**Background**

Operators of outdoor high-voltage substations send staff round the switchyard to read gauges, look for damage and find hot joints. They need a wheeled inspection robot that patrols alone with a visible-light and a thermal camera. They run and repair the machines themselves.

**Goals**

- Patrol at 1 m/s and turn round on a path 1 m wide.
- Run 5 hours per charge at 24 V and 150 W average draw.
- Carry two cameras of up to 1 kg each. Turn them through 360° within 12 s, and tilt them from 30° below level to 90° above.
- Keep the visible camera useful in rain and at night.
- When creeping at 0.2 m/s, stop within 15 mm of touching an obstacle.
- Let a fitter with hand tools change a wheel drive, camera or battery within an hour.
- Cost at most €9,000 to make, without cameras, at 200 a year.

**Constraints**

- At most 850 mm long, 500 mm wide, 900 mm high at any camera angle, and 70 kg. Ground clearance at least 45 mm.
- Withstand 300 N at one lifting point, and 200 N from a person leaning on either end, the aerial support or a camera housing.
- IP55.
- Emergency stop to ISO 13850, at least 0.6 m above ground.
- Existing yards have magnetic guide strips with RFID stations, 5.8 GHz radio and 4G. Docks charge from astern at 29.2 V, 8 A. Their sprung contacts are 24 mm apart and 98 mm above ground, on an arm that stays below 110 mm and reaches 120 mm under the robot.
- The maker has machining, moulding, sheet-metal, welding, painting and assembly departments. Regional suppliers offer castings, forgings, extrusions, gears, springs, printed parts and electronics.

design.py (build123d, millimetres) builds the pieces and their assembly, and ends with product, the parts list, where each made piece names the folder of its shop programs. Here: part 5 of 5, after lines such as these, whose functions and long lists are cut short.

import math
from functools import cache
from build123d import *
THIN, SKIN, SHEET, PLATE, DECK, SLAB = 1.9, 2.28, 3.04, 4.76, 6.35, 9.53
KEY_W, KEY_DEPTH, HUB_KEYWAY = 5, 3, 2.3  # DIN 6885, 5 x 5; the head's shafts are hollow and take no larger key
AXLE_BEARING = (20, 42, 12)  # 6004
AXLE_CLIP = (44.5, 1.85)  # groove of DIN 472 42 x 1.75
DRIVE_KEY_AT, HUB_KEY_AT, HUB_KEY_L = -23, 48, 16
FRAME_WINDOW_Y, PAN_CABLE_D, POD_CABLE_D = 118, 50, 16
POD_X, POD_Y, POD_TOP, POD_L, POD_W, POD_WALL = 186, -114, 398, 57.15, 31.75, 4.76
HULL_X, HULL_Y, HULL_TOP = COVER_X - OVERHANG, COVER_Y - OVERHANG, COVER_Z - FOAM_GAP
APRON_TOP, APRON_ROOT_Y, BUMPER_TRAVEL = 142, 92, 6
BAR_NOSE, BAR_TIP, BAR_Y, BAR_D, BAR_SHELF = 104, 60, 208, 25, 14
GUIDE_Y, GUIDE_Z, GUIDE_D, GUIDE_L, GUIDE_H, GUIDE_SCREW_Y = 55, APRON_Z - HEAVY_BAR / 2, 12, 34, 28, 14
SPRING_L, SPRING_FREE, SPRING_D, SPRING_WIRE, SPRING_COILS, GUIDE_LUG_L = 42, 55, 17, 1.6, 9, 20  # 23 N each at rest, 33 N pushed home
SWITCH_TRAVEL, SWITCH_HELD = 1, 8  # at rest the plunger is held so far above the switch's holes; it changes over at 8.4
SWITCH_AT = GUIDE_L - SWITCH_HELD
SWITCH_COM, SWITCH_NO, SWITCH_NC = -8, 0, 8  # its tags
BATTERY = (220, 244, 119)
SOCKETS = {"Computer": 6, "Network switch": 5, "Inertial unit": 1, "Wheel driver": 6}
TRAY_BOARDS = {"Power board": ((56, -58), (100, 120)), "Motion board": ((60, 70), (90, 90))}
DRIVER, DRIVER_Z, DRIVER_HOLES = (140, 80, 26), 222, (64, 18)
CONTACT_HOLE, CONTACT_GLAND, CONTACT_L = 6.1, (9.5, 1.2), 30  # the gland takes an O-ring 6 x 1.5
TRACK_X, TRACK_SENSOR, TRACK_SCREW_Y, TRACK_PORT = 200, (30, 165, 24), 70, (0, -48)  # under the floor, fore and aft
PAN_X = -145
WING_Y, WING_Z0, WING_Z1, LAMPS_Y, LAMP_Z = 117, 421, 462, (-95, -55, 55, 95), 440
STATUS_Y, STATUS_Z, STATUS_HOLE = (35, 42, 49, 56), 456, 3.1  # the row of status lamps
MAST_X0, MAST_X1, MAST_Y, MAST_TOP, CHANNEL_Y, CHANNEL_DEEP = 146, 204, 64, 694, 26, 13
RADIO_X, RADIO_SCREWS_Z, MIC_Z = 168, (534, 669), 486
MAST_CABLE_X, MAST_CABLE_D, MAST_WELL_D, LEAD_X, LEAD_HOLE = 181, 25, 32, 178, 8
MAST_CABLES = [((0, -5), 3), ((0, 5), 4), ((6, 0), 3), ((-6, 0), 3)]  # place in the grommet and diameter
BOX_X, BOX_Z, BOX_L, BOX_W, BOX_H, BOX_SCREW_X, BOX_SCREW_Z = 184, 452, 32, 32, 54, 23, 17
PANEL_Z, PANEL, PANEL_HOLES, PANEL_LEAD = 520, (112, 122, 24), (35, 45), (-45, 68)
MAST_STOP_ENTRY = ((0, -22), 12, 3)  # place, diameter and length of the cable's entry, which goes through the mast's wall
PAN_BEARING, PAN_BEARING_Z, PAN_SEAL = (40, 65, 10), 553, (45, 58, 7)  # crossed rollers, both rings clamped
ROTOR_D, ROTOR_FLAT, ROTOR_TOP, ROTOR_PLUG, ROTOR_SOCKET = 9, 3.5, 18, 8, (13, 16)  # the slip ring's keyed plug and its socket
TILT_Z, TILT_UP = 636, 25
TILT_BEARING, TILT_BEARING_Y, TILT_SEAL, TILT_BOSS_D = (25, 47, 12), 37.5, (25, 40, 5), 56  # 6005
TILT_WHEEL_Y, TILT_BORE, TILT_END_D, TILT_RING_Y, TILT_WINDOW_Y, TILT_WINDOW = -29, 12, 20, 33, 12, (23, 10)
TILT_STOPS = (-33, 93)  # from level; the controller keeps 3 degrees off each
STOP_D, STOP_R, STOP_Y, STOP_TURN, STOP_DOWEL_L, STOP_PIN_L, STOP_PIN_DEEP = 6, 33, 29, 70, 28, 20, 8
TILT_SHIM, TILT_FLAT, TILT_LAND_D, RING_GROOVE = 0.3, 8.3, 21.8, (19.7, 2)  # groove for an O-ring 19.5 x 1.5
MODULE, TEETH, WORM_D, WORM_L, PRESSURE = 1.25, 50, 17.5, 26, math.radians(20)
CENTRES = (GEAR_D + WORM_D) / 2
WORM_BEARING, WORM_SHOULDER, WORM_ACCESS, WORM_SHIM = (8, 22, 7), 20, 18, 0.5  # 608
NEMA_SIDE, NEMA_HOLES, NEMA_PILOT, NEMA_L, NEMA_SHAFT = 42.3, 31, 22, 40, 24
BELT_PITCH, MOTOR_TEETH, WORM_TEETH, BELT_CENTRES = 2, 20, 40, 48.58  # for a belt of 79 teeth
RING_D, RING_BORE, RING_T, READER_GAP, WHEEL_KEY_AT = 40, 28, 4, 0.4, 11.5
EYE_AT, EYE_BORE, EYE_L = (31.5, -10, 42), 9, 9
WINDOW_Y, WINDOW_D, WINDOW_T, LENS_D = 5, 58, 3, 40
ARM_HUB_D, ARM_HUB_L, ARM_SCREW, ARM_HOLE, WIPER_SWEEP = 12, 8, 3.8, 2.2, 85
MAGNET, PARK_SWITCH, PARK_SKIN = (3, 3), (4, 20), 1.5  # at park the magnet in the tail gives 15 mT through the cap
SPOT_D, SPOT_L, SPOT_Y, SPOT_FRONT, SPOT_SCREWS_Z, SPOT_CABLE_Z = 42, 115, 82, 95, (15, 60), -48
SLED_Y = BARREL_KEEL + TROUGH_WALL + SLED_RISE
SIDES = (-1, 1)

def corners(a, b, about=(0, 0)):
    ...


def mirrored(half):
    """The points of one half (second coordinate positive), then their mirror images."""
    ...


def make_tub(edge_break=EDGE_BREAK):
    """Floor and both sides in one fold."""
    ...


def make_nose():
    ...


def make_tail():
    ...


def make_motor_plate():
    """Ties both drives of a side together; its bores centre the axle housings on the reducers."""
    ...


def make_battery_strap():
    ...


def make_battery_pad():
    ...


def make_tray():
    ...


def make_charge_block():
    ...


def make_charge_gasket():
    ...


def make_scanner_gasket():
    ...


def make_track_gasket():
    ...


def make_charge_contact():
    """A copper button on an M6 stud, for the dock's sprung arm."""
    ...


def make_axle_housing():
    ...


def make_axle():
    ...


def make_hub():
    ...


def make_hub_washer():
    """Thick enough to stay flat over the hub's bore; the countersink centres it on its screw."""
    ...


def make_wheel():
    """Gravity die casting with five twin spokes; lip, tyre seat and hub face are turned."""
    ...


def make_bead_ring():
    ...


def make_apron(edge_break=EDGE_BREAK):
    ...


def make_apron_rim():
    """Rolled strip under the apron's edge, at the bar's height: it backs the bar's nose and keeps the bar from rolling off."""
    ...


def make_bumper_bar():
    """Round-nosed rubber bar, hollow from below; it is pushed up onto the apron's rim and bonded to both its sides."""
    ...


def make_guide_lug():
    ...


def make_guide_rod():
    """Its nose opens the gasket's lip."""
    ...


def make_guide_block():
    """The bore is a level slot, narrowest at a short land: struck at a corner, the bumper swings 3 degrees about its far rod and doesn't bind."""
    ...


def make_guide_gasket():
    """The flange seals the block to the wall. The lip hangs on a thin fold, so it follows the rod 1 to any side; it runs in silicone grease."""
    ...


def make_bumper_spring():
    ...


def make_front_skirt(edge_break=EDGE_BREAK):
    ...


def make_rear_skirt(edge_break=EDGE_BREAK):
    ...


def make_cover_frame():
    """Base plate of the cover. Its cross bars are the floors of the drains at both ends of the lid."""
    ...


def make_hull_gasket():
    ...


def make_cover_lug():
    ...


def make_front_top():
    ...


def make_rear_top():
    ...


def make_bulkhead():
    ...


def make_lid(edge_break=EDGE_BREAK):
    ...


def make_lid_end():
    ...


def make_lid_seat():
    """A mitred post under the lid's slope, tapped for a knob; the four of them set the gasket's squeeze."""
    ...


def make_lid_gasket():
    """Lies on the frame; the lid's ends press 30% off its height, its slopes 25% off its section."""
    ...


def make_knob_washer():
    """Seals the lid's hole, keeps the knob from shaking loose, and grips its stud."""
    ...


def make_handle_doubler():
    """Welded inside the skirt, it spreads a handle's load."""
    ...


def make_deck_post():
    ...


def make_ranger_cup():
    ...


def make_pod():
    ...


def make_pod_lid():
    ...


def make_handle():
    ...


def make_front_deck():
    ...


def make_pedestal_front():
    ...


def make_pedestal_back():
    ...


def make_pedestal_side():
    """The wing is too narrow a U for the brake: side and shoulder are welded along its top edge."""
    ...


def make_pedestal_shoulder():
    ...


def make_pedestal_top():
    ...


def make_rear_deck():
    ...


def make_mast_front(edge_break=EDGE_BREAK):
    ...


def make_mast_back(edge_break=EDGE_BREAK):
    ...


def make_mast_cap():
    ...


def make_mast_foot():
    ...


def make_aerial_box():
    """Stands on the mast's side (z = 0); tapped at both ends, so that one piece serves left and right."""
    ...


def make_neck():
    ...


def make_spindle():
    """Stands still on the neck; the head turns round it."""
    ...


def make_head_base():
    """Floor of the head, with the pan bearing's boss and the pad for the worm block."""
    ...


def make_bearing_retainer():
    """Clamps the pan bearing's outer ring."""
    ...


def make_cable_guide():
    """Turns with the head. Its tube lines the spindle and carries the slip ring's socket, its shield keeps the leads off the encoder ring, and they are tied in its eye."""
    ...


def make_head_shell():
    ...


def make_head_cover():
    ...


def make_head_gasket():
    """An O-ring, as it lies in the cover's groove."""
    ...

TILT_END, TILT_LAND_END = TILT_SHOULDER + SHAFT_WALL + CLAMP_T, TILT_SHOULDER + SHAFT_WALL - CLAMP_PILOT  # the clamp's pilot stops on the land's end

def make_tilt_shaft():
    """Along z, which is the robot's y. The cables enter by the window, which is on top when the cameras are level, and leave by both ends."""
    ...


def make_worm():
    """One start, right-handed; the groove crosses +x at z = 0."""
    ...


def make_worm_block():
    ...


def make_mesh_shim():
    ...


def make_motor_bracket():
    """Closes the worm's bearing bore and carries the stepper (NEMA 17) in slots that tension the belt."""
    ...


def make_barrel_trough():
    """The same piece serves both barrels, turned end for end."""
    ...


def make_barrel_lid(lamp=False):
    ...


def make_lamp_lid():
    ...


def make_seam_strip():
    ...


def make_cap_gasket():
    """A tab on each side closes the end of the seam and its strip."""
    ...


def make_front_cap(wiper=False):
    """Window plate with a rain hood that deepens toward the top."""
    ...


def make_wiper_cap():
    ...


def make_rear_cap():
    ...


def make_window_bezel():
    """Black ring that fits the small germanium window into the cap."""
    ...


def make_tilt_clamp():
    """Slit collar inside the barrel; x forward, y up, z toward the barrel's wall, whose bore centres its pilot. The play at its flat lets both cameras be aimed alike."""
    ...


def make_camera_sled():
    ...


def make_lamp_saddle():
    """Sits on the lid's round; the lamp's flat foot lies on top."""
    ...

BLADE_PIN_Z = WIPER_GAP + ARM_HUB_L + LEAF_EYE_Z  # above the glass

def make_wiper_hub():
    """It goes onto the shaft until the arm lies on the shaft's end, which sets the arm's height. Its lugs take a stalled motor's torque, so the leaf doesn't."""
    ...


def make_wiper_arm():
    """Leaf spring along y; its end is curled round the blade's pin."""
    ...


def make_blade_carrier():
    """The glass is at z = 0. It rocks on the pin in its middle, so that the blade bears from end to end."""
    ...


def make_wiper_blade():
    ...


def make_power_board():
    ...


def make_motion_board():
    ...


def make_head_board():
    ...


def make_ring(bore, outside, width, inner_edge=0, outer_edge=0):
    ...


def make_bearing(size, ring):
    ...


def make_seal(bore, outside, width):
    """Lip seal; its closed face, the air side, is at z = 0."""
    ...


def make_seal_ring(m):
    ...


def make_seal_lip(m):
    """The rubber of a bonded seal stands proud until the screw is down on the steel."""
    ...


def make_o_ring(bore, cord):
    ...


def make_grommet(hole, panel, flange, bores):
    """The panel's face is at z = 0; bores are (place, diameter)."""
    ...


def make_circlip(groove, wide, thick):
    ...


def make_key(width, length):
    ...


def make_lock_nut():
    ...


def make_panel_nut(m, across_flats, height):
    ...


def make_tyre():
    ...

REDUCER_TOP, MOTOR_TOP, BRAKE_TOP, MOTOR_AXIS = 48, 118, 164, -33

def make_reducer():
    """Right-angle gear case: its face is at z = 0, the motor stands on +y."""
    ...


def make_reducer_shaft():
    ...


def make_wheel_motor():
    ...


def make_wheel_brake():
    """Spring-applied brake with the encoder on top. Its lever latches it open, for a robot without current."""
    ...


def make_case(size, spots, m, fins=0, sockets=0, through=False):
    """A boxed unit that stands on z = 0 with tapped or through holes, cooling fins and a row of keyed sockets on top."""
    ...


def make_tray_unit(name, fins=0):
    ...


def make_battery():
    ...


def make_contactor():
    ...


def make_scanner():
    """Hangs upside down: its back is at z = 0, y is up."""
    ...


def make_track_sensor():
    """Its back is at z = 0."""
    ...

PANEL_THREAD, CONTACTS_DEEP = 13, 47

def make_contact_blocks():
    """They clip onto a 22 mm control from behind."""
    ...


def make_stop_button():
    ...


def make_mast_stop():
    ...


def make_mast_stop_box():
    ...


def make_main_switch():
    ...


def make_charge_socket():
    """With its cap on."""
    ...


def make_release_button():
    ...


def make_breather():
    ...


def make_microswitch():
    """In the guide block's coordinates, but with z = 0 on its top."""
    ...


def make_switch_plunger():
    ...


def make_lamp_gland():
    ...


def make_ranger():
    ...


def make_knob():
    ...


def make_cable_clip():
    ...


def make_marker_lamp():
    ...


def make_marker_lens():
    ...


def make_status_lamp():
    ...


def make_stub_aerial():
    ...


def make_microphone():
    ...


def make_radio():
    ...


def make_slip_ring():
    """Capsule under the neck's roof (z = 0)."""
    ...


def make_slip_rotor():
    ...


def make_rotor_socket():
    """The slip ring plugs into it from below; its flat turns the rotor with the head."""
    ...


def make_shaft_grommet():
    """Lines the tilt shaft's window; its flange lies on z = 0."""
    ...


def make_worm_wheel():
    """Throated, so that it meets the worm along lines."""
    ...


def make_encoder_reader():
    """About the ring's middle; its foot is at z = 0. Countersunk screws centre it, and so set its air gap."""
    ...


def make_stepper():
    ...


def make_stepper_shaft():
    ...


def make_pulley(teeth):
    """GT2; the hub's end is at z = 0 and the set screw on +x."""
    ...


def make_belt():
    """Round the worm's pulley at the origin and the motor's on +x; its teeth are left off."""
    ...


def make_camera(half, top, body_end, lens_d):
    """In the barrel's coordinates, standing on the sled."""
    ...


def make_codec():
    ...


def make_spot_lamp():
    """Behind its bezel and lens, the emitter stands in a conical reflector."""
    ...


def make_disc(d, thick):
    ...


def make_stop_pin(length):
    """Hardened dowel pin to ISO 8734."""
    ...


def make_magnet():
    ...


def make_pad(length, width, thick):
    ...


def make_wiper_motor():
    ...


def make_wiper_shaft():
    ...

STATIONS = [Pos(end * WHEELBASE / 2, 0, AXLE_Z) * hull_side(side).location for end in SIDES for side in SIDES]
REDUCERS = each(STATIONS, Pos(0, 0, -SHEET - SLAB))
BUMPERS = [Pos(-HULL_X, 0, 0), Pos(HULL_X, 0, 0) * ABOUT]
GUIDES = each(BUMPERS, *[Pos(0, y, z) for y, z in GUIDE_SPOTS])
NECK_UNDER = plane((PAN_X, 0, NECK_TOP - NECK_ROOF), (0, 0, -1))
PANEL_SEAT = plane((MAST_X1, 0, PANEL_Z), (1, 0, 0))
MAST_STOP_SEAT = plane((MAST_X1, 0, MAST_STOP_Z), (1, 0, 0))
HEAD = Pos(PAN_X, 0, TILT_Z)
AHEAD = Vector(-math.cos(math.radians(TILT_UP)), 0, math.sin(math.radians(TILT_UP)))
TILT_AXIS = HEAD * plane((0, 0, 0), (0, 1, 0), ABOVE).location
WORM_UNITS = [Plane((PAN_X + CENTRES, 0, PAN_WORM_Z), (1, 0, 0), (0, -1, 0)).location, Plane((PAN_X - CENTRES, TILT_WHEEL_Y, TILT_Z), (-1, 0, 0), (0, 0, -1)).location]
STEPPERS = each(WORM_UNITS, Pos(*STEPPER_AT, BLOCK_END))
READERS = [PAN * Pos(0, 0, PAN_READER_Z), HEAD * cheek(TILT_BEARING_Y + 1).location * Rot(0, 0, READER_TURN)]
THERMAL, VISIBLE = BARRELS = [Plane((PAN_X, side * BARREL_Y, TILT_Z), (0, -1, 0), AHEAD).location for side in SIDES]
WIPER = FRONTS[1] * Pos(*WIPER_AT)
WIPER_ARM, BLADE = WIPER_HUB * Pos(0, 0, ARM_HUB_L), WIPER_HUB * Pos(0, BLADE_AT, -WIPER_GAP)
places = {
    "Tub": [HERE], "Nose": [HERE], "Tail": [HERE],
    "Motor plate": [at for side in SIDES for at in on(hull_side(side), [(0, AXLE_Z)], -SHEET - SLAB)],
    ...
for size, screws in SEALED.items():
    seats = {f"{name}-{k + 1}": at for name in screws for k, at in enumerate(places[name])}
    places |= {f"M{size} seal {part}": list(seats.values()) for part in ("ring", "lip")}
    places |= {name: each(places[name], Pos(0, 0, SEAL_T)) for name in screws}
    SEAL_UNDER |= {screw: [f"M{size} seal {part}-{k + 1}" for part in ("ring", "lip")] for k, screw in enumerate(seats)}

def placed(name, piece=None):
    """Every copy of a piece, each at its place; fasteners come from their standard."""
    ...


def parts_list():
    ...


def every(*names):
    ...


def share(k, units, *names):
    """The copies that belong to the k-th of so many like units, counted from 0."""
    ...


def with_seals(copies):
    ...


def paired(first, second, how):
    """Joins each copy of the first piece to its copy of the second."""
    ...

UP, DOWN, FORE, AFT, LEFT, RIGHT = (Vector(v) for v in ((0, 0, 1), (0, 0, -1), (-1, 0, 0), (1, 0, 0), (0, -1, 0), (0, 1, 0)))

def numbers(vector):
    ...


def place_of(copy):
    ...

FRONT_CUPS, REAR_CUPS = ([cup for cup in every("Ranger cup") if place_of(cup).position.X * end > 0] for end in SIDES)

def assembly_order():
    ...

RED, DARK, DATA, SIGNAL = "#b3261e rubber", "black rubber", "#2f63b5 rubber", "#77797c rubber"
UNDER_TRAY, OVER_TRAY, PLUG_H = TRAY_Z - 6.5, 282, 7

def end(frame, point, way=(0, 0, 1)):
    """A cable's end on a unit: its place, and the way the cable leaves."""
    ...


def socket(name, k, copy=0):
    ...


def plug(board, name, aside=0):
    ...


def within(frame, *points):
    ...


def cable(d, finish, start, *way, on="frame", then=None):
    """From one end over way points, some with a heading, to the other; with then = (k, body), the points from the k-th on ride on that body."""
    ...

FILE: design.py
def power_cables():
    pole = lambda y, z=-22: end(places["Battery"][0], (BATTERY[0] / 2 + 9, y, BATTERY[2] + z), (1, 0, 0))
    switch = lambda y, x=-5: end(places["Main contacts"][0], (x, y, -CONTACTS_DEEP), (0, 0, -1))
    bolt = lambda side: end(places["Contactor"][0], (0, -side * 10, 68))
    feed = lambda k, aside: (socket("Wheel driver", 2, k)[0] + RIGHT * aside, socket("Wheel driver", 2, k)[1])
    dock = lambda k: end(places["Charge contact"][k], (0, 0, -CONTACT_L), (0, 0, -1))
    return [
        cable(4, RED, pole(40), (150, 25, 168), bolt(1)),
        cable(3, RED, pole(49, -17), (150, 46, 190), (186, 50, 218), (191, 80, 240), switch(-14)),
        cable(4, RED, bolt(-1), (165, -11, 174), (182, -13, 191), feed(1, -2.5)),
        cable(3, RED, plug("Power board", "precharge"), (96, -9, 252), (128, -18, 232), (146, -14, 180), bolt(-1)),
        cable(4, RED, bolt(-1), (158, -24, 172), (136, -40, UNDER_TRAY - 3), (100, -42, UNDER_TRAY), (-100, -42, UNDER_TRAY), (-150, -20, 202), (-195, 8, 191), feed(0, -2.5)),
        cable(4, DARK, pole(46), (146, 38, 181), (184, 0, 189), feed(1, 2.5)),
        cable(4, DARK, pole(52), (138, 50, 186), (136, 46, 203), (105, 42, UNDER_TRAY), (-100, 42, UNDER_TRAY), (-150, 26, 202), (-195, 14, 191), feed(0, 2.5)),
        cable(3, RED, switch(14), (192, 80, 268), (190, 44, 268), (172, 16, 264), (125, -14, 262), plug("Power board", "supply", 2.5)),
        cable(3, DARK, pole(43, -17), (138, 30, 196), (134, 0, 236), (112, -20, 254), plug("Power board", "supply", -2.5)),
        cable(3, DARK, dock(0), (216, -4, 103), (178, 22, 126), (140, 38, 166), pole(40, -27)),
        cable(3, RED, dock(1), (216, 14, 103), (178, 26, 126), (140, 45, 166), pole(46, -27)),
        *[cable(3, finish, end(places["Charge socket"][0], (2 * s, 0, -18), (0, 0, -1)), (214 - s, 96 + 2 * s, 196), (196 - s, 56 + 2 * s, 168), (150, 51 + 2 * s, 171), pole(52 + 2 * s, -27))
          for finish, s in zip((DARK, RED), SIDES)],
        *[cable(1.6, SIGNAL, pole(53 + s, -17), (150, 52 + s, 192), (184, 54 + s, 214 + s), (190, 84, 246 + 9 * s), switch(14 * s, 5)) for s in SIDES],  # the second pole enables the pack's outputs
        cable(3, SIGNAL, pole(38, -17), (140, 32, 190), (176, 22, 197), socket("Wheel driver", 3, 1)),  # state of charge, and whether the dock feeds it
    ]


def drive_cables():
    cables = []
    for k, reducer in enumerate(REDUCERS):
        e, s = SIDES[k // 2], SIDES[k % 2]
        power, sense = (5, 4) if e == s else (0, 1)
        cables += [cable(6, DARK, socket("Wheel driver", power, k // 2), (e * 202, s * 48, 196), (e * 176, s * 30, 220), (e * 156, s * 36, 233), end(reducer, (0, MOTOR_TOP - 14, MOTOR_AXIS - 36), (0, 0, -1))),
                   cable(5, SIGNAL, socket("Wheel driver", sense, k // 2), (e * 206, s * 31, 204), (e * 196, s * 33, 258), (e * 164, s * 38, 283), end(reducer, (0, BRAKE_TOP - 9, MOTOR_AXIS - 30), (0, 0, -1)))]
    bus, release = plug("Motion board", "bus"), lambda y: end(places["Release button"][0], (y, 0, -24), (0, 0, -1))
    return cables + [
        cable(3, SIGNAL, bus, (10, 66, 268), (-40, 8, OVER_TRAY), (-125, -8, 272), (-185, -11, 205), socket("Wheel driver", 3, 0)),
        cable(3, SIGNAL, bus, (40, 66, 262), (125, 14, 250), (185, 11, 202), socket("Wheel driver", 3, 1)),
        cable(3, SIGNAL, bus, (12, 87, 256), socket("Inertial unit", 0)),
        *[cable(3, SIGNAL, end(sensor, (*TRACK_PORT, 0), (0, 0, -1)), (e * 198, -46, 110), (e * 194, -32, 164), (e * 198, e * 6 - 8, 189), socket("Wheel driver", 3, k))
          for k, (e, sensor) in enumerate(zip(SIDES, places["Track sensor"]))],
        cable(1.6, RED, plug("Power board", "release"), (70, -5, 258), (150, -4, 270), (205, -3, 278), release(-3)),
        cable(1.6, RED, release(3), (208, 4, 274), (204, 8, 230), (208, 11, 197), socket("Wheel driver", 3, 1)),
        cable(1.6, RED, release(3), (200, 6, 280), (120, -12, OVER_TRAY), (-40, -4, OVER_TRAY + 2), (-125, -14, 274), (-185, -15, 207), socket("Wheel driver", 3, 0)),
    ]


def stop_loop():
    """Both contacts of the tail's stop button and each bumper's two switches come back to the power board; then the drivers' torque-off inputs, and the contactor's coil with its mirror contact."""
    tag = lambda k, y: end(places["Bumper switch"][k], (SWITCH_AT - 5, y, 4.4))
    button = lambda pole, x: end(places["Stop contacts"][0], (5 * pole, x, -CONTACTS_DEEP), (0, 0, -1))
    cables = [cable(1.6, RED, plug("Power board", "stop loop", 1.2 * s + 2.5 * pole), (120, s + 2 * pole - 37, 252 + s), (188 + 2 * pole, s - 49, 248 + s), (192 + 2 * pole, 4 * pole - 92, 256 + 12 * s), button(pole, 14 * s))
              for pole in SIDES for s in SIDES]
    over_tray = [(30, -10, 256), (-10, -22, 272), (-120, -26, 270)], [(48, -8, 250), (90, -8, 252), (126, -10, 236)]
    for k, (name, bumper) in enumerate(zip(("front bumper", "rear bumper"), BUMPERS)):
        cables.append(cable(1.6, RED, tag(2 * k, SWITCH_NO), *within(bumper, *[(24, y, z) for z, y in mirrored([(153, -40), (143, -27), (131, -16)])]), tag(2 * k + 1, SWITCH_COM)))
        for s, switch, pole in zip(SIDES, (2 * k, 2 * k + 1), (SWITCH_COM, SWITCH_NO)):
            way = [Vector(p) + RIGHT * s * (1 - 2 * k) for p in over_tray[k]] + within(bumper, (85, s * 26, 200), (59, s * 50, 168), (29, s * (GUIDE_Y - 1) + pole, 157))
            cables.append(cable(1.6, RED, plug("Power board", name), *way, tag(switch, pole)))
    return cables + [
        cable(3, SIGNAL, plug("Power board", "torque off"), (50, -2, 260), (-40, 2, OVER_TRAY - 4), (-125, -4, 268), (-185, -7, 203), socket("Wheel driver", 3, 0)),
        cable(3, SIGNAL, plug("Power board", "torque off"), (84, 2, 250), (130, 6, 240), (185, 7, 200), socket("Wheel driver", 3, 1)),
        cable(4, SIGNAL, plug("Power board", "coil"), (112, -47, 254), (134, -30, 228), (168, -38, 174), (208, -40, 152), end(places["Contactor"][0], (0, 21, 28), (0, 1, 0))),
    ]

def sensor_cables():
    power, motion = (lambda name, board=board: plug(board, name) for board in TRAY_BOARDS)
    scanner = lambda y: end(places["Laser scanner"][0], (y, 0, 0), (0, 0, -1))
    ring = lambda x, y: end(places["Slip ring"][0], (x, y, -38), (0, 0, -1))
    gland = lambda k: [(MAST_CABLE_X + MAST_CABLES[k][0][0], MAST_CABLES[k][0][1], z) for z in (352, 362, 372, 382)]
    radio = lambda y: end(places["Radio"][0], (4, y, -12), (0, 0, -1))
    cables = [
        cable(4, DARK, power("computer"), (8, -76, 266), (-8, -10, OVER_TRAY + 2), (-17, 16, OVER_TRAY), socket("Computer", 5)),
        cable(3, DARK, power("switch"), (8, -30, 270), (-24, 70, 272), (-40, 95, 262), socket("Network switch", 4)),
        cable(3, SIGNAL, power("motion"), (17, -14, 252), (21, 32, 252), motion("supply")),
        cable(3, SIGNAL, motion("host"), (12, 60, 268), (-22, 36, 278), socket("Computer", 4)),
        cable(4, DATA, socket("Computer", 3), (-53, 44, 280), (-57, 84, 268), socket("Network switch", 3)),
        cable(3, DARK, power("scanner"), (4, -60, 268), (-40, -34, 274), (-120, -22, 268), (-170, -4, 170), (-215, -3, 122), scanner(2.5)),
        cable(4, DATA, socket("Network switch", 0), (-106, 84, 266), (-126, 24, 252), (-165, 3, 160), (-215, 3, 120), scanner(-2.5)),
        cable(4, DARK, power("head"), (80, -64, 268), (0, -36, OVER_TRAY + 6), (-112, -12, OVER_TRAY + 8), (-143, -6, 330), (PAN_X, -5, 400), ring(0, -5)),
        cable(3, SIGNAL, motion("head"), (84, 52, 268), (0, 6, OVER_TRAY + 8), (-112, -2, OVER_TRAY + 8), (-140, 0, 330), (PAN_X + 5, 0, 400), ring(5, 0)),
        cable(4, DATA, socket("Network switch", 1), (-90, 86, 270), (-116, 30, OVER_TRAY + 8), (-143, 7, 330), (PAN_X, 5, 400), ring(0, 5)),
        cable(3, DARK, power("radio"), (104, -72, 266), (135, -24, 280), (175, -5, 312), *gland(0), (188, -14, 450), radio(-18)),
        cable(3, RED, power("mast stop"), (106, -84, 270), (135, -34, 286), (158, -24, 300), (170, -4, 322), *gland(3), (173, 12, 425), (186, 31, 495), (189, 12, 545),  # four cores; it passes behind the radio
              end(MAST_STOP_SEAT.location, (0, MAST_STOP_ENTRY[0][1] - 12, -15), (0, 1, 0)), end(MAST_STOP_SEAT.location, (*MAST_STOP_ENTRY[0], -MAST_STOP_ENTRY[2]), (0, 0, -1))),
        cable(4, DATA, socket("Network switch", 2), (-58, 98, 272), (40, 50, OVER_TRAY + 4), (140, 10, OVER_TRAY + 4), (177, 5, 318), *gland(1), (188, 14, 450), radio(18)),
        cable(3, SIGNAL, end(places["Microphone"][0], (0, 0, -16), (0, 0, -1)), (190, 0, 470), *gland(2)[::-1], (178, 0, 304), (130, -2, OVER_TRAY + 6), (-20, 14, OVER_TRAY + 12), (-60, 24, OVER_TRAY + 2), socket("Computer", 2)),
        cable(4, DARK, end(PANEL_SEAT.location, (-PANEL[0] / 2, 4, PANEL[2] / 2), (-1, 0, 0)), *within(PANEL_SEAT.location, (-72, 18, 15), (-72, 46, 22), (-58, 66, 20)),
              end(PANEL_SEAT.location, (*PANEL_LEAD, 2), (0, 0, -1)), end(places["Radio"][0], (14, PANEL_LEAD[0], PANEL_Z + PANEL_LEAD[1] - RADIO_SCREWS_Z[0]), (1, 0, 0))),
        cable(3, SIGNAL, end(places["Weather probe"][0], (0, 0, -8), (0, 0, -1)), (POD_X, POD_Y + 1, 348), (POD_X, -84, 316), (178, -40, 296), (135, 24, 272), (104, 74, 258), motion("probe")),
    ]
    for k, s in enumerate(SIDES):
        cables.append(cable(2, DARK, end(places["Stub aerial"][k], (0, 0, -8), (0, 0, -1)), (182, s * 77, 458), (LEAD_X, s * (MAST_Y - 1), BOX_Z), (174, s * 47, 470), radio(s * 45)))
    for k, ranger in enumerate(places["Ranger"]):
        back, lane = end(ranger, (0, 0, -4), (0, 0, -1)), 12 + 3 * (1, 2, 3, 0, 4, 0, 1)[k]
        if back[0].X < 0:
            way = (-128, lane + 4, 304), (-96, lane + 22, 293), (-10, lane + 60, 288), (40, lane + 84, 266), motion("rangers")
        else:
            way = (172, 0.6 * back[0].Y, 304), (140, lane + 10, 288), (104, lane + 28, 266), motion("astern")
        cables.append(cable(2.5, SIGNAL, back, back[0] + back[1] * 20, *way))
    for k, lamp in enumerate(places["Marker lamp"]):
        y = lamp.position.Y
        way = [(-180, 0.8 * y, LAMP_Z - 3), (-164, 0.33 * y, 418), (-160, 0.1 * y, 370), (-152, 14 + k * 2.2, 318), (-110, 52 + k * 2.2, 297), (-10, 96 + k * 2.2, 292), (66, 108, 268)]
        for finish, s in zip((DARK, RED), SIDES):
            cables.append(cable(1.4, finish, end(lamp, (0, 2 * s, -14), (0, 0, -1)), *[Vector(p) + Vector(0.6, 0, 0.6) * s for p in way], plug("Motion board", "lamps", s)))
    for k, lamp in enumerate(places["Status lamp"]):
        y, lane = lamp.position.Y, 3 * k
        way = (-184, 0.85 * y, STATUS_Z - 2), (lane - 160, 0.3 * y, 424), (lane - 154, 12, 370), (lane - 146, 15, 322), (-108, 18 + lane, 296)
        cables.append(cable(2.5, SIGNAL, end(lamp, (0, 0, -10), (0, 0, -1)), *way, socket("Computer", 1)))
    return cables


def u_turn(x0, x1, y, z, side=-1):
    """A lead's level half circle in the head, from x0 to x1; it bulges toward that side."""
    return [end(HEAD, (x0, y, z), (0, side, 0)), end(HEAD, ((x0 + x1) / 2, y + side * abs(x1 - x0) / 2, z), (x1 - x0, 0, 0)), end(HEAD, (x1, y, z), (0, -side, 0))]


def head_cables():
    """Each lead from the shell to the board lies in a service loop: the cover is plugged in and out 90 from the shell, 50 clear of the shaft's end.
    Between the guide's eye and the tilt shaft's window the leads hang free, with 25 of slack; the plugs at their ends pass the shaft's bore."""
    board, at = lambda name: plug("Head board", name), lambda *points: within(HEAD, *points)
    stepper = lambda k: end(STEPPERS[k], (0, NEMA_SIDE / 2 + 2.5, -NEMA_L), (0, 0, -1))
    reader = lambda k: end(READERS[k], (CENTRES, 9, 3.2), (0, 1, 0))
    rotor = lambda x, y: end(places["Rotor socket"][0], (x, y, ROTOR_SOCKET[1]))
    eye = lambda y, z: [end(HEAD, Vector(EYE_AT) + Vector(x, y, z), (-1, 0, 0)) for x in (EYE_L / 2, -EYE_L / 2)]
    window = lambda aside, s: [end(TILT_AXIS, (26, aside, TILT_WINDOW_Y - 7 * s), (-1, 0, 0.2 * s)), *within(TILT_AXIS, (13, aside, TILT_WINDOW_Y - 3 * s), (3, aside, TILT_WINDOW_Y + 7 * s))]
    cables = [
        cable(4, DARK, rotor(0.5, -2), *at((0, -2.5, -52), (0, -1.5, -36), (7, 5, -25), (22, 14, -23), (46, 17, -24), (72, 18, -25), (83, 19, -20), (88, 19, -9), (83, 20, 2), (72, 20, 6), (54, 21, -3), (43, 26, -18)), board("feed"), on="head"),
        cable(3, SIGNAL, board("pan motor"), *at((76, 22, 27), (90, -2, 23)), *u_turn(93, 73, -28, 19), *u_turn(80, 60, 19, 15, 1), stepper(0), on="head"),
        cable(3, SIGNAL, board("tilt motor"), *at((50, 29, 32), (30, 32, 45), (-4, 31, 47), (-29, 16, 44)), *u_turn(-36, -60, -8, 39), *at((-60, 22, 38), (-60, 36, 28)), stepper(1), on="head"),
        cable(2, SIGNAL, board("pan encoder"), *at((76, 22, -47)), *u_turn(83, 69, -12, -46), *at((70, 22, -38), (60, 34, -36), (44, 30, -36)), reader(0), on="head"),
        cable(2, SIGNAL, board("tilt encoder"), *at((46, 33.5, -50), (20, 36, -52), (-4, 35.5, -46)), reader(1), on="head"),
    ]
    for k, (barrel, s) in enumerate(zip(BARRELS, SIDES)):
        inside = lambda *points: within(barrel, *points)
        rise = [*at((43, 27, 11 + 2 * s), (60, 16, 27 + 2 * s), (74, -8, 31 + 2 * s)), *u_turn(76, 52, -36, 34 + 2 * s), *at((49 + 2 * s, 2 * s - 17, 39 + s))]
        shaft = within(TILT_AXIS, (0, 2.2 * s, TILT_WINDOW_Y + 20 * s), (0, 2.2 * s, s * (TILT_END - 4)))
        codec = lambda x, up=-2: end(barrel, (x, up, -30))
        cables += [cable(3.5, DARK, board("barrels"), *rise, *eye(2 * s, -1.2), *window(2.2 * s, s), *shaft, *inside((s * 13, -1, -5)), codec(s * 5), on="head", then=(len(rise) + 3, "barrels")),
                   cable(3, DATA, codec(-s * 5), *inside((-s * 5, 4, -5)), end(barrel, (-s * 5, 10, 20), (0, 0, -1)), on="barrels")]
        for finish, z in ((DARK, -6), (RED, 0)):
            cables.append(cable(1.4, finish, codec(z / 3, -6), *inside((-s * 8, -13, z - 12), (-s * 24, -21, z - 4), (-s * 29, -27, z)), end(barrel, (-s * 20, SLED_Y - THIN - 0.75, z), (-s, -0.2, 0)), on="barrels"))
    inside = lambda *points: within(VISIBLE, *points)
    bore = lambda x, *ys: within(TILT_AXIS, *[(x, 0, y) for y in ys])
    return cables + [  # Ethernet: slip ring, visible barrel's codec, thermal barrel's codec
        cable(3, DATA, rotor(-1, 2.5), *at((-1.5, 2.5, -52), (-2, 2.5, -36), (3, 9, -25), (18, 19, -20), (38, 21, -10), (48, 19, 8), (55, 9, 27), (52, -5, 43)), *eye(0, 2.2), *window(-1.8, 1),
              *bore(3.6, TILT_WINDOW_Y + 20, TILT_END - 4), *inside((10, 3, -6)), end(VISIBLE, (8, -6, -30)), on="head", then=(11, "barrels")),
        cable(3, DATA, end(VISIBLE, (8, 2, -30)), *inside((14, -3, -6)), *bore(-3.6, TILT_END - 4, 0, 4 - TILT_END), *within(THERMAL, (-14, -3, -6)), end(THERMAL, (-8, 2, -30)), on="barrels"),
        cable(2.5, SIGNAL, end(VISIBLE, (-8, -5, -30)), *inside((-14, -6, -8), (-31, -7, 18)), end(WIPER, (0, 0, -58), (0, 0, -1)), on="barrels"),
        cable(2.5, SIGNAL, end(VISIBLE, (-5, -7, -30)), *inside((-12, -12, -8), (-26.5, -16, 16), (-27, -17, 60)), end(places["Park switch"][0], (0, 0, PARK_SWITCH[1])), on="barrels"),
        cable(3, DARK, end(VISIBLE, (0, 2, -30)), *inside((0, 14, -18), (0, 28, -36), (0, 42, SPOT_CABLE_Z), (0, 52, SPOT_CABLE_Z), (0, 60, SPOT_CABLE_Z), (0, 68, SPOT_CABLE_Z), (0, 79, SPOT_CABLE_Z + 5)), end(places["Spot lamp"][0], (0, 0, -SPOT_L - 8), (0, 0, -1)), on="barrels"),
    ]


if __name__ == "__main__":
    assembly = Compound(children=[
        *placed("Tub", make_tub()),  # Tub
        *placed("Nose", make_nose()),  # Nose
        *placed("Tail", make_tail()),  # Tail
        *placed("Motor plate", make_motor_plate()),  # Motor plate
        *placed("Plate screw"),  # Plate screw
        *placed("Reducer", make_reducer()),  # Reducer
        *placed("Wheel motor", make_wheel_motor()),  # Wheel motor
        *placed("Wheel brake", make_wheel_brake()),  # Wheel brake
        *placed("Reducer shaft", make_reducer_shaft()),  # Reducer shaft
        *placed("Axle housing", make_axle_housing()),  # Axle housing
        *placed("Axle", make_axle()),  # Axle
        *placed("Axle bearing inner", make_bearing(AXLE_BEARING, "inner")),  # Axle bearing inner
        *placed("Axle bearing outer", make_bearing(AXLE_BEARING, "outer")),  # Axle bearing outer
        *placed("Axle circlip", make_circlip(AXLE_CLIP[0], 4.1, 1.75)),  # Axle circlip
        *placed("Axle seal", make_seal(20, 35, 7)),  # Axle seal
        *placed("Drive key", make_key(5, 20)),  # Drive key
        *placed("Hub key", make_key(KEY_W, HUB_KEY_L)),  # Hub key
        *placed("Hub", make_hub()),  # Hub
        *placed("Hub washer", make_hub_washer()),  # Hub washer
        *placed("Hub screw"),  # Hub screw
        *placed("Housing screw"),  # Housing screw
        *placed("Wheel", make_wheel()),  # Wheel
        *placed("Tyre", make_tyre()),  # Tyre
        *placed("Bead ring", make_bead_ring()),  # Bead ring
        *placed("Bead screw"),  # Bead screw
        *placed("Wheel screw"),  # Wheel screw
        *placed("Apron", make_apron()),  # Apron
        *placed("Apron rim", make_apron_rim()),  # Apron rim
        *placed("Bumper bar", make_bumper_bar()),  # Bumper bar
        *placed("Guide lug", make_guide_lug()),  # Guide lug
        *placed("Guide rod", make_guide_rod()),  # Guide rod
        *placed("Bumper spring", make_bumper_spring()),  # Bumper spring
        *placed("Guide gasket", make_guide_gasket()),  # Guide gasket
        *placed("Guide block", make_guide_block()),  # Guide block
        *placed("Guide screw"),  # Guide screw
        *placed("Bumper switch", make_microswitch()),  # Bumper switch
        *placed("Switch plunger", make_switch_plunger()),  # Switch plunger
        *placed("Switch screw"),  # Switch screw
        *placed("Stop washer", make_ring(5.3, 40, 1.5)),  # Stop washer
        *placed("Stop screw"),  # Stop screw
        *placed("Wheel driver", make_case(DRIVER, corners(*DRIVER_HOLES), 4, 9, SOCKETS["Wheel driver"], through=True)),  # Wheel driver
        *placed("Driver stud"),  # Driver stud
        *placed("Driver nut"),  # Driver nut
        *placed("Scanner gasket", make_scanner_gasket()),  # Scanner gasket
        *placed("Laser scanner", make_scanner()),  # Laser scanner
        *placed("Scanner screw"),  # Scanner screw
        *placed("Track gasket", make_track_gasket()),  # Track gasket
        *placed("Track sensor", make_track_sensor()),  # Track sensor
        *placed("Track screw"),  # Track screw
        *placed("Charge gasket", make_charge_gasket()),  # Charge gasket
        *placed("Charge block", make_charge_block()),  # Charge block
        *placed("Charge contact", make_charge_contact()),  # Charge contact
        *placed("Contact O-ring", make_o_ring(6, 1.5)),  # Contact O-ring
        *placed("Contact nut"),  # Contact nut
        *placed("Charge screw"),  # Charge screw
        *placed("Stop button", make_stop_button()),  # Stop button
        *placed("Main switch", make_main_switch()),  # Main switch
        *placed("Panel nut", make_panel_nut(22, 27, 5)),  # Panel nut
        *placed("Stop contacts", make_contact_blocks()),  # Stop contacts
        *placed("Main contacts", make_contact_blocks()),  # Main contacts
        *placed("Charge socket", make_charge_socket()),  # Charge socket
        *placed("Release button", make_release_button()),  # Release button
        *placed("Socket nut", make_panel_nut(16, 19, 3)),  # Socket nut
        *placed("Breather", make_breather()),  # Breather
        *placed("Breather nut", make_panel_nut(12, 15, 2.5)),  # Breather nut
        *placed("Contactor", make_contactor()),  # Contactor
        *placed("Contactor stud"),  # Contactor stud
        *placed("Contactor nut"),  # Contactor nut
        *placed("Battery pad", make_battery_pad()),  # Battery pad
        *placed("Battery", make_battery()),  # Battery
        *placed("Battery strap", make_battery_strap()),  # Battery strap
        *placed("Strap stud"),  # Strap stud
        *placed("Strap nut"),  # Strap nut
        *placed("Tray", make_tray()),  # Tray
        *placed("Tray nut"),  # Tray nut
        *placed("Tray screw"),  # Tray screw
        *placed("Computer", make_tray_unit("Computer", 8)),  # Computer
        *placed("Network switch", make_tray_unit("Network switch")),  # Network switch
        *placed("Inertial unit", make_tray_unit("Inertial unit")),  # Inertial unit
        *placed("Unit screw"),  # Unit screw
        *placed("Power board", make_power_board()),  # Power board
        *placed("Motion board", make_motion_board()),  # Motion board
        *placed("Board standoff"),  # Board standoff
        *placed("Board screw"),  # Board screw
        *placed("Cover frame", make_cover_frame()),  # Cover frame
        *placed("Hull gasket", make_hull_gasket()),  # Hull gasket
        *placed("Lid gasket", make_lid_gasket()),  # Lid gasket
        *placed("Front skirt", make_front_skirt()),  # Front skirt
        *placed("Rear skirt", make_rear_skirt()),  # Rear skirt
        *placed("Cover lug", make_cover_lug()),  # Cover lug
        *placed("Cover screw"),  # Cover screw
        *placed("Front top", make_front_top()),  # Front top
        *placed("Rear top", make_rear_top()),  # Rear top
        *placed("Front bulkhead", make_bulkhead()),  # Front bulkhead
        *placed("Rear bulkhead", make_bulkhead()),  # Rear bulkhead
        *placed("Deck post", make_deck_post()),  # Deck post
        *placed("Lid seat", make_lid_seat()),  # Lid seat
        *placed("Lid", make_lid()),  # Lid
        *placed("Lid end", make_lid_end()),  # Lid end
        *placed("Knob washer", make_knob_washer()),  # Knob washer
        *placed("Lid knob", make_knob()),  # Lid knob
        *placed("Ranger cup", make_ranger_cup()),  # Ranger cup
        *placed("Ranger", make_ranger()),  # Ranger
        *placed("Handle", make_handle()),  # Handle
        *placed("Handle doubler", make_handle_doubler()),  # Handle doubler
        *placed("Handle screw"),  # Handle screw
        *placed("Pan grommet", make_grommet(PAN_CABLE_D, SHEET, 2, [((0, 0), PAN_CABLE_D - 6)])),  # Pan grommet
        *placed("Mast grommet", make_grommet(MAST_CABLE_D, SHEET, 2, MAST_CABLES)),  # Mast grommet
        *placed("Pod grommet", make_grommet(POD_CABLE_D, THIN, 1.5, [((0, 0), POD_CABLE_D - 4)])),  # Pod grommet
        *placed("Lead grommet", make_grommet(LEAD_HOLE, THIN, 1, [((0, 0), LEAD_HOLE - 3)])),  # Lead grommet
        *placed("Clip screw"),  # Clip screw
        *placed("Cable clip", make_cable_clip()),  # Cable clip
        *placed("Clip nut"),  # Clip nut
        *placed("Pod", make_pod()),  # Pod
        *placed("Pod lid", make_pod_lid()),  # Pod lid
        *placed("Pod screw"),  # Pod screw
        *placed("Weather probe", make_stub_aerial()),  # Weather probe
        *placed("Front deck", make_front_deck()),  # Front deck
        *placed("Deck nut"),  # Deck nut
        *placed("Pedestal screw"),  # Pedestal screw
        *placed("Pedestal side", make_pedestal_side()),  # Pedestal side
        *placed("Pedestal shoulder", make_pedestal_shoulder()),  # Pedestal shoulder
        *placed("Pedestal front", make_pedestal_front()),  # Pedestal front
        *placed("Pedestal back", make_pedestal_back()),  # Pedestal back
        *placed("Pedestal top", make_pedestal_top()),  # Pedestal top
        *placed("Neck nut"),  # Neck nut
        *placed("Marker lamp", make_marker_lamp()),  # Marker lamp
        *placed("Marker lens", make_marker_lens()),  # Marker lens
        *placed("Status lamp", make_status_lamp()),  # Status lamp
        *placed("Rear deck", make_rear_deck()),  # Rear deck
        *placed("Mast front", make_mast_front()),  # Mast front
        *placed("Mast back", make_mast_back()),  # Mast back
        *placed("Mast cap", make_mast_cap()),  # Mast cap
        *placed("Mast foot", make_mast_foot()),  # Mast foot
        *placed("Mast nut"),  # Mast nut
        *placed("Mast screw"),  # Mast screw
        *placed("Back screw"),  # Back screw
        *placed("Back nut"),  # Back nut
        *placed("Radio", make_radio()),  # Radio
        *placed("Radio screw"),  # Radio screw
        *placed("Panel aerial", make_case(PANEL, corners(*PANEL_HOLES), 4)),  # Panel aerial
        *placed("Aerial screw"),  # Aerial screw
        *placed("Mast stop box", make_mast_stop_box()),  # Mast stop box
        *placed("Mast stop", make_mast_stop()),  # Mast stop
        *placed("Mast stop screw"),  # Mast stop screw
        *placed("Aerial box", make_aerial_box()),  # Aerial box
        *placed("Box screw"),  # Box screw
        *placed("Box nut"),  # Box nut
        *placed("Stub aerial", make_stub_aerial()),  # Stub aerial
        *placed("Box plug"),  # Box plug
        *placed("Microphone", make_microphone()),  # Microphone
        *placed("Microphone nut", make_panel_nut(12, 15, 2.5)),  # Microphone nut
        *placed("Neck", make_neck()),  # Neck
        *placed("Neck screw"),  # Neck screw
        *placed("Spindle", make_spindle()),  # Spindle
        *placed("Spindle screw"),  # Spindle screw
        *placed("Slip ring", make_slip_ring()),  # Slip ring
        *placed("Slip ring rotor", make_slip_rotor()),  # Slip ring rotor
        *placed("Slip ring screw"),  # Slip ring screw
        *placed("Head base", make_head_base()),  # Head base
        *placed("Pan seal", make_seal(*PAN_SEAL)),  # Pan seal
        *placed("Pan bearing inner", make_bearing(PAN_BEARING, "inner")),  # Pan bearing inner
        *placed("Pan bearing outer", make_bearing(PAN_BEARING, "outer")),  # Pan bearing outer
        *placed("Bearing retainer", make_bearing_retainer()),  # Bearing retainer
        *placed("Retainer screw"),  # Retainer screw
        *placed("Cable guide", make_cable_guide()),  # Cable guide
        *placed("Cable guide screw"),  # Cable guide screw
        *placed("Rotor socket", make_rotor_socket()),  # Rotor socket
        *placed("Wheel key", make_key(5, 16)),  # Wheel key
        *placed("Worm wheel", make_worm_wheel()),  # Worm wheel
        *placed("Lock nut", make_lock_nut()),  # Lock nut
        *placed("Encoder ring", make_ring(RING_BORE, RING_D, RING_T)),  # Encoder ring
        *placed("Encoder reader", make_encoder_reader()),  # Encoder reader
        *placed("Reader screw"),  # Reader screw
        *placed("Worm block", make_worm_block()),  # Worm block
        *placed("Worm", make_worm()),  # Worm
        *placed("Worm bearing inner", make_bearing(WORM_BEARING, "inner")),  # Worm bearing inner
        *placed("Worm bearing outer", make_bearing(WORM_BEARING, "outer")),  # Worm bearing outer
        *placed("Block screw"),  # Block screw
        *placed("Worm shim", make_ring(15, 21, WORM_SHIM)),  # Worm shim
        *placed("Mesh shim", make_mesh_shim()),  # Mesh shim
        *placed("Motor bracket", make_motor_bracket()),  # Motor bracket
        *placed("Bracket screw"),  # Bracket screw
        *placed("Stepper", make_stepper()),  # Stepper
        *placed("Stepper shaft", make_stepper_shaft()),  # Stepper shaft
        *placed("Stepper screw"),  # Stepper screw
        *placed("Worm pulley", make_pulley(WORM_TEETH)),  # Worm pulley
        *placed("Motor pulley", make_pulley(MOTOR_TEETH)),  # Motor pulley
        *placed("Worm set screw"),  # Worm set screw
        *placed("Motor set screw"),  # Motor set screw
        *placed("Belt", make_belt()),  # Belt
        *placed("Head shell", make_head_shell()),  # Head shell
        *placed("Head cover", make_head_cover()),  # Head cover
        *placed("Head gasket", make_head_gasket()),  # Head gasket
        *placed("Base screw"),  # Base screw
        *placed("Base dowel"),  # Base dowel
        *placed("Head screw"),  # Head screw
        *placed("Head dowel"),  # Head dowel
        *placed("Head board", make_head_board()),  # Head board
        *placed("Head board screw"),  # Head board screw
        *placed("Tilt shaft", make_tilt_shaft()),  # Tilt shaft
        *placed("Shaft grommet", make_shaft_grommet()),  # Shaft grommet
        *placed("Stop dowel", make_stop_pin(STOP_DOWEL_L)),  # Stop dowel
        *placed("Stop pin", make_stop_pin(STOP_PIN_L)),  # Stop pin
        *placed("Tilt bearing inner", make_bearing(TILT_BEARING, "inner")),  # Tilt bearing inner
        *placed("Tilt bearing outer", make_bearing(TILT_BEARING, "outer")),  # Tilt bearing outer
        *placed("Tilt seal", make_seal(*TILT_SEAL)),  # Tilt seal
        *placed("Tilt shim", make_ring(25, 31, TILT_SHIM)),  # Tilt shim
        *placed("Barrel O-ring", make_o_ring(19.5, 1.5)),  # Barrel O-ring
        *placed("Barrel trough", make_barrel_trough()),  # Barrel trough
        *placed("Barrel lid", make_barrel_lid()),  # Barrel lid
        *placed("Lamp lid", make_lamp_lid()),  # Lamp lid
        *placed("Lid screw"),  # Lid screw
        *placed("Tilt clamp", make_tilt_clamp()),  # Tilt clamp
        *placed("Clamp screw"),  # Clamp screw
        *placed("Pinch screw"),  # Pinch screw
        *placed("Seam strip", make_seam_strip()),  # Seam strip
        *placed("Camera sled", make_camera_sled()),  # Camera sled
        *placed("Sled post"),  # Sled post
        *placed("Sled screw"),  # Sled screw
        *placed("Camera screw"),  # Camera screw
        *placed("Thermal camera", make_camera(23, 28, 76, 42)),  # Thermal camera
        *placed("Zoom camera", make_camera(25, 33, 100, 48)),  # Zoom camera
        *placed("Video codec", make_codec()),  # Video codec
        *placed("Heater", make_pad(40, 50, 1.5)),  # Heater
        *placed("Cap gasket", make_cap_gasket()),  # Cap gasket
        *placed("Front cap", make_front_cap()),  # Front cap
        *placed("Wiper cap", make_wiper_cap()),  # Wiper cap
        *placed("Rear cap", make_rear_cap()),  # Rear cap
        *placed("Desiccant", make_pad(46, 60, 6)),  # Desiccant
        *placed("Cap screw"),  # Cap screw
        *placed("Window bezel", make_window_bezel()),  # Window bezel
        *placed("Germanium window", make_disc(LENS_D, WINDOW_T - 1)),  # Germanium window
        *placed("Glass window", make_disc(WINDOW_D, WINDOW_T)),  # Glass window
        *placed("Wiper motor", make_wiper_motor()),  # Wiper motor
        *placed("Wiper shaft", make_wiper_shaft()),  # Wiper shaft
        *placed("Wiper hub", make_wiper_hub()),  # Wiper hub
        *placed("Wiper arm", make_wiper_arm()),  # Wiper arm
        *placed("Arm screw"),  # Arm screw
        *placed("Blade carrier", make_blade_carrier()),  # Blade carrier
        *placed("Blade pin"),  # Blade pin
        *placed("Wiper stop"),  # Wiper stop
        *placed("Park magnet", make_magnet()),  # Park magnet
        *placed("Park switch", make_disc(*PARK_SWITCH)),  # Park switch
        *placed("Wiper O-ring", make_o_ring(3, 1)),  # Wiper O-ring
        *placed("Wiper screw"),  # Wiper screw
        *placed("Arm set screw"),  # Arm set screw
        *placed("Wiper blade", make_wiper_blade()),  # Wiper blade
        *placed("Lamp saddle", make_lamp_saddle()),  # Lamp saddle
        *placed("Spot lamp", make_spot_lamp()),  # Spot lamp
        *placed("Spot lens", make_disc(SPOT_D - 6, 2)),  # Spot lens
        *placed("Lamp gland", make_lamp_gland()),  # Lamp gland
        *placed("Lamp screw"),  # Lamp screw
        *placed("M4 seal ring", make_seal_ring(4)),  # M4 seal ring
        *placed("M4 seal lip", make_seal_lip(4)),  # M4 seal lip
        *placed("M5 seal ring", make_seal_ring(5)),  # M5 seal ring
        *placed("M5 seal lip", make_seal_lip(5)),  # M5 seal lip
        *placed("M6 seal ring", make_seal_ring(6)),  # M6 seal ring
        *placed("M6 seal lip", make_seal_lip(6)),  # M6 seal lip
    ])

    WHEEL_NAMES = ["front left wheel", "front right wheel", "rear left wheel", "rear right wheel"]
    BUMPER_NAMES, AXES = ["front bumper", "rear bumper"], ["pan", "tilt"]

    bodies = {"frame": ["Tub-1"]}
    joints, drives, couples, stops, springs, followers = [], [], [], [], [], []

    def joint(name, carrier, at, axis, copies, body=None, **more):
        bodies[body or name] = with_seals(copies)
        joints.append({"name": name, "type": "hinge", "on": carrier, "moves": body or name, "at": numbers(at), "axis": numbers(axis)} | more)

    # 0.48 N m x 40 x 0.7 gives 13 N m at the wheel, and a turn on the spot on dry paving takes 10 to 12; 450 degrees a second is 1 m/s
    for k, name in enumerate(WHEEL_NAMES):
        turning = share(k, 4, "Axle", "Reducer shaft", "Axle bearing inner", "Drive key", "Hub key", "Hub", "Hub washer", "Hub screw", "Wheel", "Wheel screw", "Tyre", "Bead ring", "Bead screw")
        joint(name, "frame", STATIONS[k].position, LEFT, turning)
        drives.append({"joint": name, "by": share(k, 4, "Wheel motor", "Reducer shaft"), "rated": 12, "peak": 18, "speed": 450, "brake": True})

    # Scanner and rangers stop the robot from full speed. It reverses, docks and comes within 0.5 m of anything at 0.2 m/s,
    # and stops from that in 11 mm, within the 5 of the bumper's stroke after it trips and the 8 of the bar's hollow
    for k, name in enumerate(BUMPER_NAMES):
        sliding = share(k, 2, "Apron", "Apron rim", "Bumper bar", "Guide lug", "Guide rod", "Stop washer", "Stop screw")
        joint(name, "frame", GUIDES[2 * k].position, (AFT, FORE)[k], sliding, type="slide", range=[0, BUMPER_TRAVEL])
        stops += [{"joint": name, "at": 0, "between": [f"Stop washer-{2 * k + 1}", f"Guide block-{2 * k + 1}"]}, {"joint": name, "at": BUMPER_TRAVEL, "between": [f"Apron-{k + 1}", ("Nose-1", "Tail-1")[k]]}]
        for spring in share(k, 2, "Bumper spring"):
            springs.append({"copy": spring, "from": [name, numbers(place_of(spring).position)], "to": ["frame", numbers((place_of(spring) * Pos(0, 0, SPRING_L)).position)]})

    # At rest each stop washer holds its switch closed, COM to NO; a touch on the bumper lets it open
    for k, plunger in enumerate(every("Switch plunger")):
        joint(f"switch {k + 1}", "frame", GUIDES[k].position, (AFT, FORE)[k // 2], [plunger], type="slide", range=[0, SWITCH_TRAVEL])
        followers.append({"joint": f"switch {k + 1}", "between": [plunger, f"Stop washer-{k + 1}"], "toward": 1})

    head = every("Head base", "Pan seal", "Pan bearing outer", "Bearing retainer", "Retainer screw", "Cable guide", "Cable guide screw", "Rotor socket", "Base dowel", "Stop pin",
                 "Encoder reader", "Reader screw", "Worm block", "Worm shim", "Mesh shim", "Worm bearing outer", "Block screw", "Motor bracket", "Bracket screw", "Stepper",
                 "Stepper screw", "Belt", "Head shell", "Head cover", "Head gasket", "Base screw", "Head screw", "Head dowel", "Head board", "Head board screw", "Tilt bearing outer", "Tilt seal")
    barrels = share(1, 2, "Wheel key", "Worm wheel", "Lock nut", "Encoder ring") + every(
        "Tilt shaft", "Shaft grommet", "Stop dowel", "Tilt bearing inner", "Tilt shim", "Barrel O-ring", "Barrel trough", "Barrel lid", "Lamp lid", "Lid screw", "Tilt clamp", "Clamp screw", "Pinch screw", "Seam strip", "Camera sled", "Sled post", "Sled screw",
        "Camera screw", "Thermal camera", "Zoom camera", "Video codec", "Heater", "Cap gasket", "Front cap", "Wiper cap", "Rear cap", "Desiccant", "Cap screw", "Window bezel", "Germanium window",
        "Glass window", "Wiper motor", "Wiper O-ring", "Wiper screw", "Wiper stop", "Park switch", "Lamp saddle", "Spot lamp", "Spot lens", "Lamp screw", "Lamp gland")
    joint("pan", "frame", HEAD.position, UP, head, "head", range=[-180, 180])
    joint("tilt", "head", HEAD.position, RIGHT, barrels, "barrels", range=[tilt - TILT_UP for tilt in TILT_STOPS])
    stops += [{"joint": "tilt", "at": tilt - TILT_UP, "between": ["Stop dowel-1", pin]} for tilt, pin in zip(TILT_STOPS, every("Stop pin"))]
    joint("wiper", "barrels", WIPER.position, -AHEAD, every("Wiper shaft", "Wiper hub", "Wiper arm", "Arm screw", "Arm set screw", "Park magnet"), range=[0, WIPER_SWEEP])

    stops += [{"joint": "wiper", "at": at, "between": ["Wiper hub-1", "Wiper stop-1"]} for at in (0, WIPER_SWEEP)]
    joint("blade", "wiper", (BLADE * Pos(0, 0, BLADE_PIN_Z)).position, Plane(BLADE).x_dir, every("Blade carrier", "Blade pin", "Wiper blade"), range=[-1, 1], holds_by="load")  # the glass levels it
    joint("slip ring", "frame", NECK_UNDER.origin, UP, ["Slip ring rotor-1"])
    followers.append({"joint": "slip ring", "between": ["Slip ring rotor-1", "Rotor socket-1"], "pushed": True})
    drives.append({"joint": "wiper", "by": ["Wiper motor-1", "Wiper shaft-1"], "rated": 0.3, "peak": 0.5, "speed": 180})

    # 0.2 N m at speed x 2 (belt) x 50 (worm) x 0.4 gives 8 N m, at 220 MPa on the bronze; the 4 degree worm locks itself. Worm and wheel are greased for life
    for k, name in enumerate(AXES):
        along = Plane(WORM_UNITS[k]).z_dir
        joint(f"{name} worm", "head", WORM_UNITS[k].position, along, share(k, 2, "Worm", "Worm bearing inner", "Worm pulley", "Worm set screw"))
        joint(f"{name} motor", "head", STEPPERS[k].position, along, share(k, 2, "Stepper shaft", "Motor pulley", "Motor set screw"))
        couples += [{"follows": f"{name} worm", "drive": name, "ratio": (-TEETH, TEETH)[k], "between": share(k, 2, "Worm", "Worm wheel")},
                    {"follows": f"{name} motor", "drive": f"{name} worm", "between": share(k, 2, "Motor pulley", "Worm pulley"), "belt": f"Belt-{k + 1}"}]
        drives.append({"joint": name, "by": share(k, 2, "Stepper", "Stepper shaft"), "rated": 5, "peak": 8, "speed": (35, 30)[k]})

    welds = [("Nose", "Tub"), ("Tail", "Tub"), ("Guide lug", "Apron"), ("Apron rim", "Apron"), ("Lid end", "Lid"), ("Front top", "Front skirt"), ("Rear top", "Rear skirt"), ("Pod", "Rear skirt"),
             *[(name, "Cover frame") for name in ("Cover lug", "Front skirt", "Rear skirt", "Front bulkhead", "Rear bulkhead", "Deck post", "Lid seat")],
             *[(f"{half} bulkhead", f"{half} {name}") for half in ("Front", "Rear") for name in ("top", "skirt")], ("Deck post", "Rear top"), ("Mast foot", "Mast front"), ("Mast cap", "Mast front"),
             *[(name, "Front deck") for name in ("Pedestal side", "Pedestal front", "Pedestal back")], ("Pedestal shoulder", "Pedestal side"), ("Pedestal shoulder", "Pedestal top"),
             *[(wall, name) for wall in ("Pedestal side", "Pedestal shoulder", "Pedestal top") for name in ("Pedestal front", "Pedestal back")]]
    presses = [("Axle bearing inner", "Axle"), ("Axle seal", "Axle housing"), ("Pan seal", "Head base"), ("Worm bearing inner", "Worm"), ("Head dowel", "Head shell"),
               ("Base dowel", "Head base"), ("Stop pin", "Head cover"), ("Stop dowel", "Tilt shaft"), ("Blade pin", "Blade carrier"), ("Wiper stop", "Wiper cap"),
               ("Strap stud", "Tub"), ("Contactor stud", "Tail"), ("Tray nut", "Tray"), ("Board standoff", "Tray"), ("Deck nut", "Front deck"), ("Neck nut", "Pedestal top"), ("Mast nut", "Mast foot"),
               ("Back nut", "Mast back"), ("Box nut", "Mast front"), ("Sled post", "Camera sled")]
    glues = [("Bumper bar", "Apron rim"), ("Hull gasket", "Cover frame"), ("Lid gasket", "Cover frame"), ("Ranger", "Ranger cup"), ("Heater", "Camera sled"), ("Desiccant", "Rear cap"), ("Seam strip", "Barrel trough"),
             ("Window bezel", "Front cap"), ("Germanium window", "Window bezel"), ("Glass window", "Wiper cap"), ("Wiper blade", "Blade carrier"), ("Battery pad", "Battery"),
             ("Marker lens", "Marker lamp"), ("Spot lens", "Spot lamp"), ("Rotor socket", "Cable guide"), ("Shaft grommet", "Tilt shaft"),
             ("Park magnet", "Wiper hub"), ("Park switch", "Wiper cap"), ("Status lamp", "Pedestal front")]
    bedded = [("Axle housing", "Tub"), ("Front deck", "Front top"), ("Neck", "Pedestal top"), ("Spindle", "Neck"), ("Head shell", "Head base"),
              ("Clamp screw", "Barrel trough"), ("Sled screw", "Barrel trough"), ("Wiper screw", "Wiper cap"), ("Lamp gland", "Lamp lid"), ("Weather probe", "Pod lid"), ("Pod lid", "Pod")]
    # Screws, set screws, guide rods and shaft nuts without a nylon ring take medium thread locker; that is left off the list
    joins = [join for how, pairs in (("weld", welds), ("press", presses), ("glue", glues + bedded)) for a, b in pairs for join in paired(a, b, how)]
    joins += [[f"Tilt {name}-{k + 1}", side, "press"] for name in ("bearing outer", "seal") for k, side in enumerate(("Head shell-1", "Head cover-1"))]
    joins += [[stud, wall, "press"] for k, wall in enumerate(("Nose-1", "Tail-1")) for stud in share(k, 2, "Driver stud")]
    joins += [[doubler, ("Front skirt-1", "Rear skirt-1")[k % 2], "weld"] for k, doubler in enumerate(every("Handle doubler"))]
    joins += [[cup, skirt_, "weld"] for cups, skirt_ in ((FRONT_CUPS, "Front skirt-1"), (REAR_CUPS, "Rear skirt-1")) for cup in cups]
    joins += [[shim, seat, "glue"] for shim, seat in zip(every("Mesh shim"), ("Head base-1", "Head shell-1"))]
    joins += [["Encoder ring-1", "Spindle-1", "glue"], ["Encoder ring-2", "Tilt shaft-1", "glue"], *paired("Tilt clamp", "Tilt shaft", "clamp")]

    product = {
        "name": "Wheeled substation inspection robot",
        "yearly": 200,
        "pieces": parts_list(),
        "bodies": bodies,
        "joins": joins,
        "joints": joints,
        "drives": drives,
        "couples": couples,
        "stops": stops,
        "springs": springs,
        "followers": followers,
        "rolls": {"along": numbers(FORE), "wheels": [[name, f"Tyre-{k + 1}"] for k, name in enumerate(WHEEL_NAMES)]},
        "tools": [{"on": camera, "at": numbers((barrel * Pos(0, WINDOW_Y, 60)).position), "payload_kg": 1} for camera, barrel in zip(("Thermal camera-1", "Zoom camera-1"), BARRELS)],
        # Rails
        #   24 V drives: battery (25.6 V, 40 A fuse), contactor, 4 mm2 to each wheel driver; 28 A rated, 44 A for seconds
        #     Precharge, 0.6 A: from the closed stop loop through 47 ohms to the contactor's output. The drivers' 2200 uF are within 2 V after 0.5 s; only then does it close, on under 60 A
        #   24 V control: battery (10 A fuse), main switch, power board (7.5 A fuse); 2 A of it (3 A fuse) through doubled ways of the slip ring to the head board
        #   12 V, 3.2 A: power board's 5 A converter, with a fuse on each outlet; computer, network switch, scanner, radio, motion board, and by the CAN cables the wheel drivers' logic
        #   12 V, 2.1 A: head board's converter; cameras, codecs, demisters, wiper, spot lamp
        #   5 V and 3.3 V, 0.2 A: regulators on the motion board and the head board
        #   Charge, 29.2 V 8 A: dock contacts or socket, to the battery's charge port; its diode keeps the bare contacts dead
        # Drivers and inputs
        #   Wheel motors: one channel each of the two wheel drivers (11 A peak), 6 mm cable; brake and encoder: the same driver, 5 mm cable
        #   Wheel drivers, track sensors, inertial unit and battery: CAN from the motion board, which the computer commands
        #   The robot follows a magnetic track with RFID stations, also astern onto its dock; the battery reports its charge, and that the dock feeds it
        #   Main switch: feeds the power board, and enables both outputs of the battery
        #   Stop buttons on mast and tail, in series in each of two channels. The first cuts the contactor's coil, the precharge and the run input of both stepper drivers; that line leaves by a diode, so the head can't feed it back
        #     The second cuts the safe torque off input of both wheel drivers. Either stops the wheels and lets the brakes fall. Nothing bridges them
        #     The motion board reads both channels, the contactor's mirror contact and the drive rail, and doesn't start again if they disagree
        #   Bumper switches: front pair and rear pair in series behind them; they cut the coil only, so the cameras can still look round
        #     To back off, the motion board bridges the pair that is open by its relay, and drives away from it at 0.1 m/s for 3 s; the relays lock each other out
        #   Release button (3 A fuse): lifts the four brakes while it is held, with the contactor open
        #   Rangers, marker lamps, weather probe: motion board; scanner (obstacles only), radio, codecs: Ethernet; microphone, status lamps: computer
        #   Radio: 5.8 GHz to the base station by the two stubs, at any heading; the panel serves the 4G fallback
        #   Pan and tilt steppers (1.5 A) and ring encoders: head board, on RS-485 through the slip ring
        #   Wiper (H bridge) and spot lamp (MOSFET): head board, through the tilt shaft and the codec's terminal strip
        #     The wiper homes on its park switch at every start and stroke, and counts Hall pulses from there. Its bridge limits at 0.43 A, and a pin stops the hub at both ends
        "cables": power_cables() + drive_cables() + stop_loop() + sensor_cables() + head_cables(),
        "order": assembly_order(),
        "show": [
            {"move": {"roll": 400, "tilt": -TILT_UP}, "seconds": 1.5},
            {"move": {"pan": -90, "tilt": 45}, "seconds": 1.5},
            {"move": {"wiper": WIPER_SWEEP}, "seconds": 0.5},
            {"move": {"wiper": 0}, "seconds": 0.5},
            {"move": {"pan": 100, "tilt": -40}, "seconds": 2},
            {"move": {"roll": 0, "pan": 0, "tilt": 0}, "seconds": 1.5},
        ],
        "spec": {
            "grams": 60000, "volts": 24, "watts": 150, "ip": 55, "run_hours": 5, "hot": {heater: 35 for heater in every("Heater")},
            "loads": [  # half the robot on one handle, a hand on what stands out, a wheel drive's peak
                {"on": "Handle-1", "newtons": 300, "way": numbers(UP)},
                {"on": "Apron-1", "newtons": 200, "way": numbers(DOWN), "at": [-HULL_X - BAR_TIP + 10, BAR_Y - 10, APRON_TOP]},
                {"on": "Mast cap-1", "newtons": 200, "way": numbers(AFT)},
                {"on": "Front cap-1", "newtons": 200, "way": numbers(DOWN)},
                {"joint": WHEEL_NAMES[0], "newton_metres": 18},
            ],
        },
    }
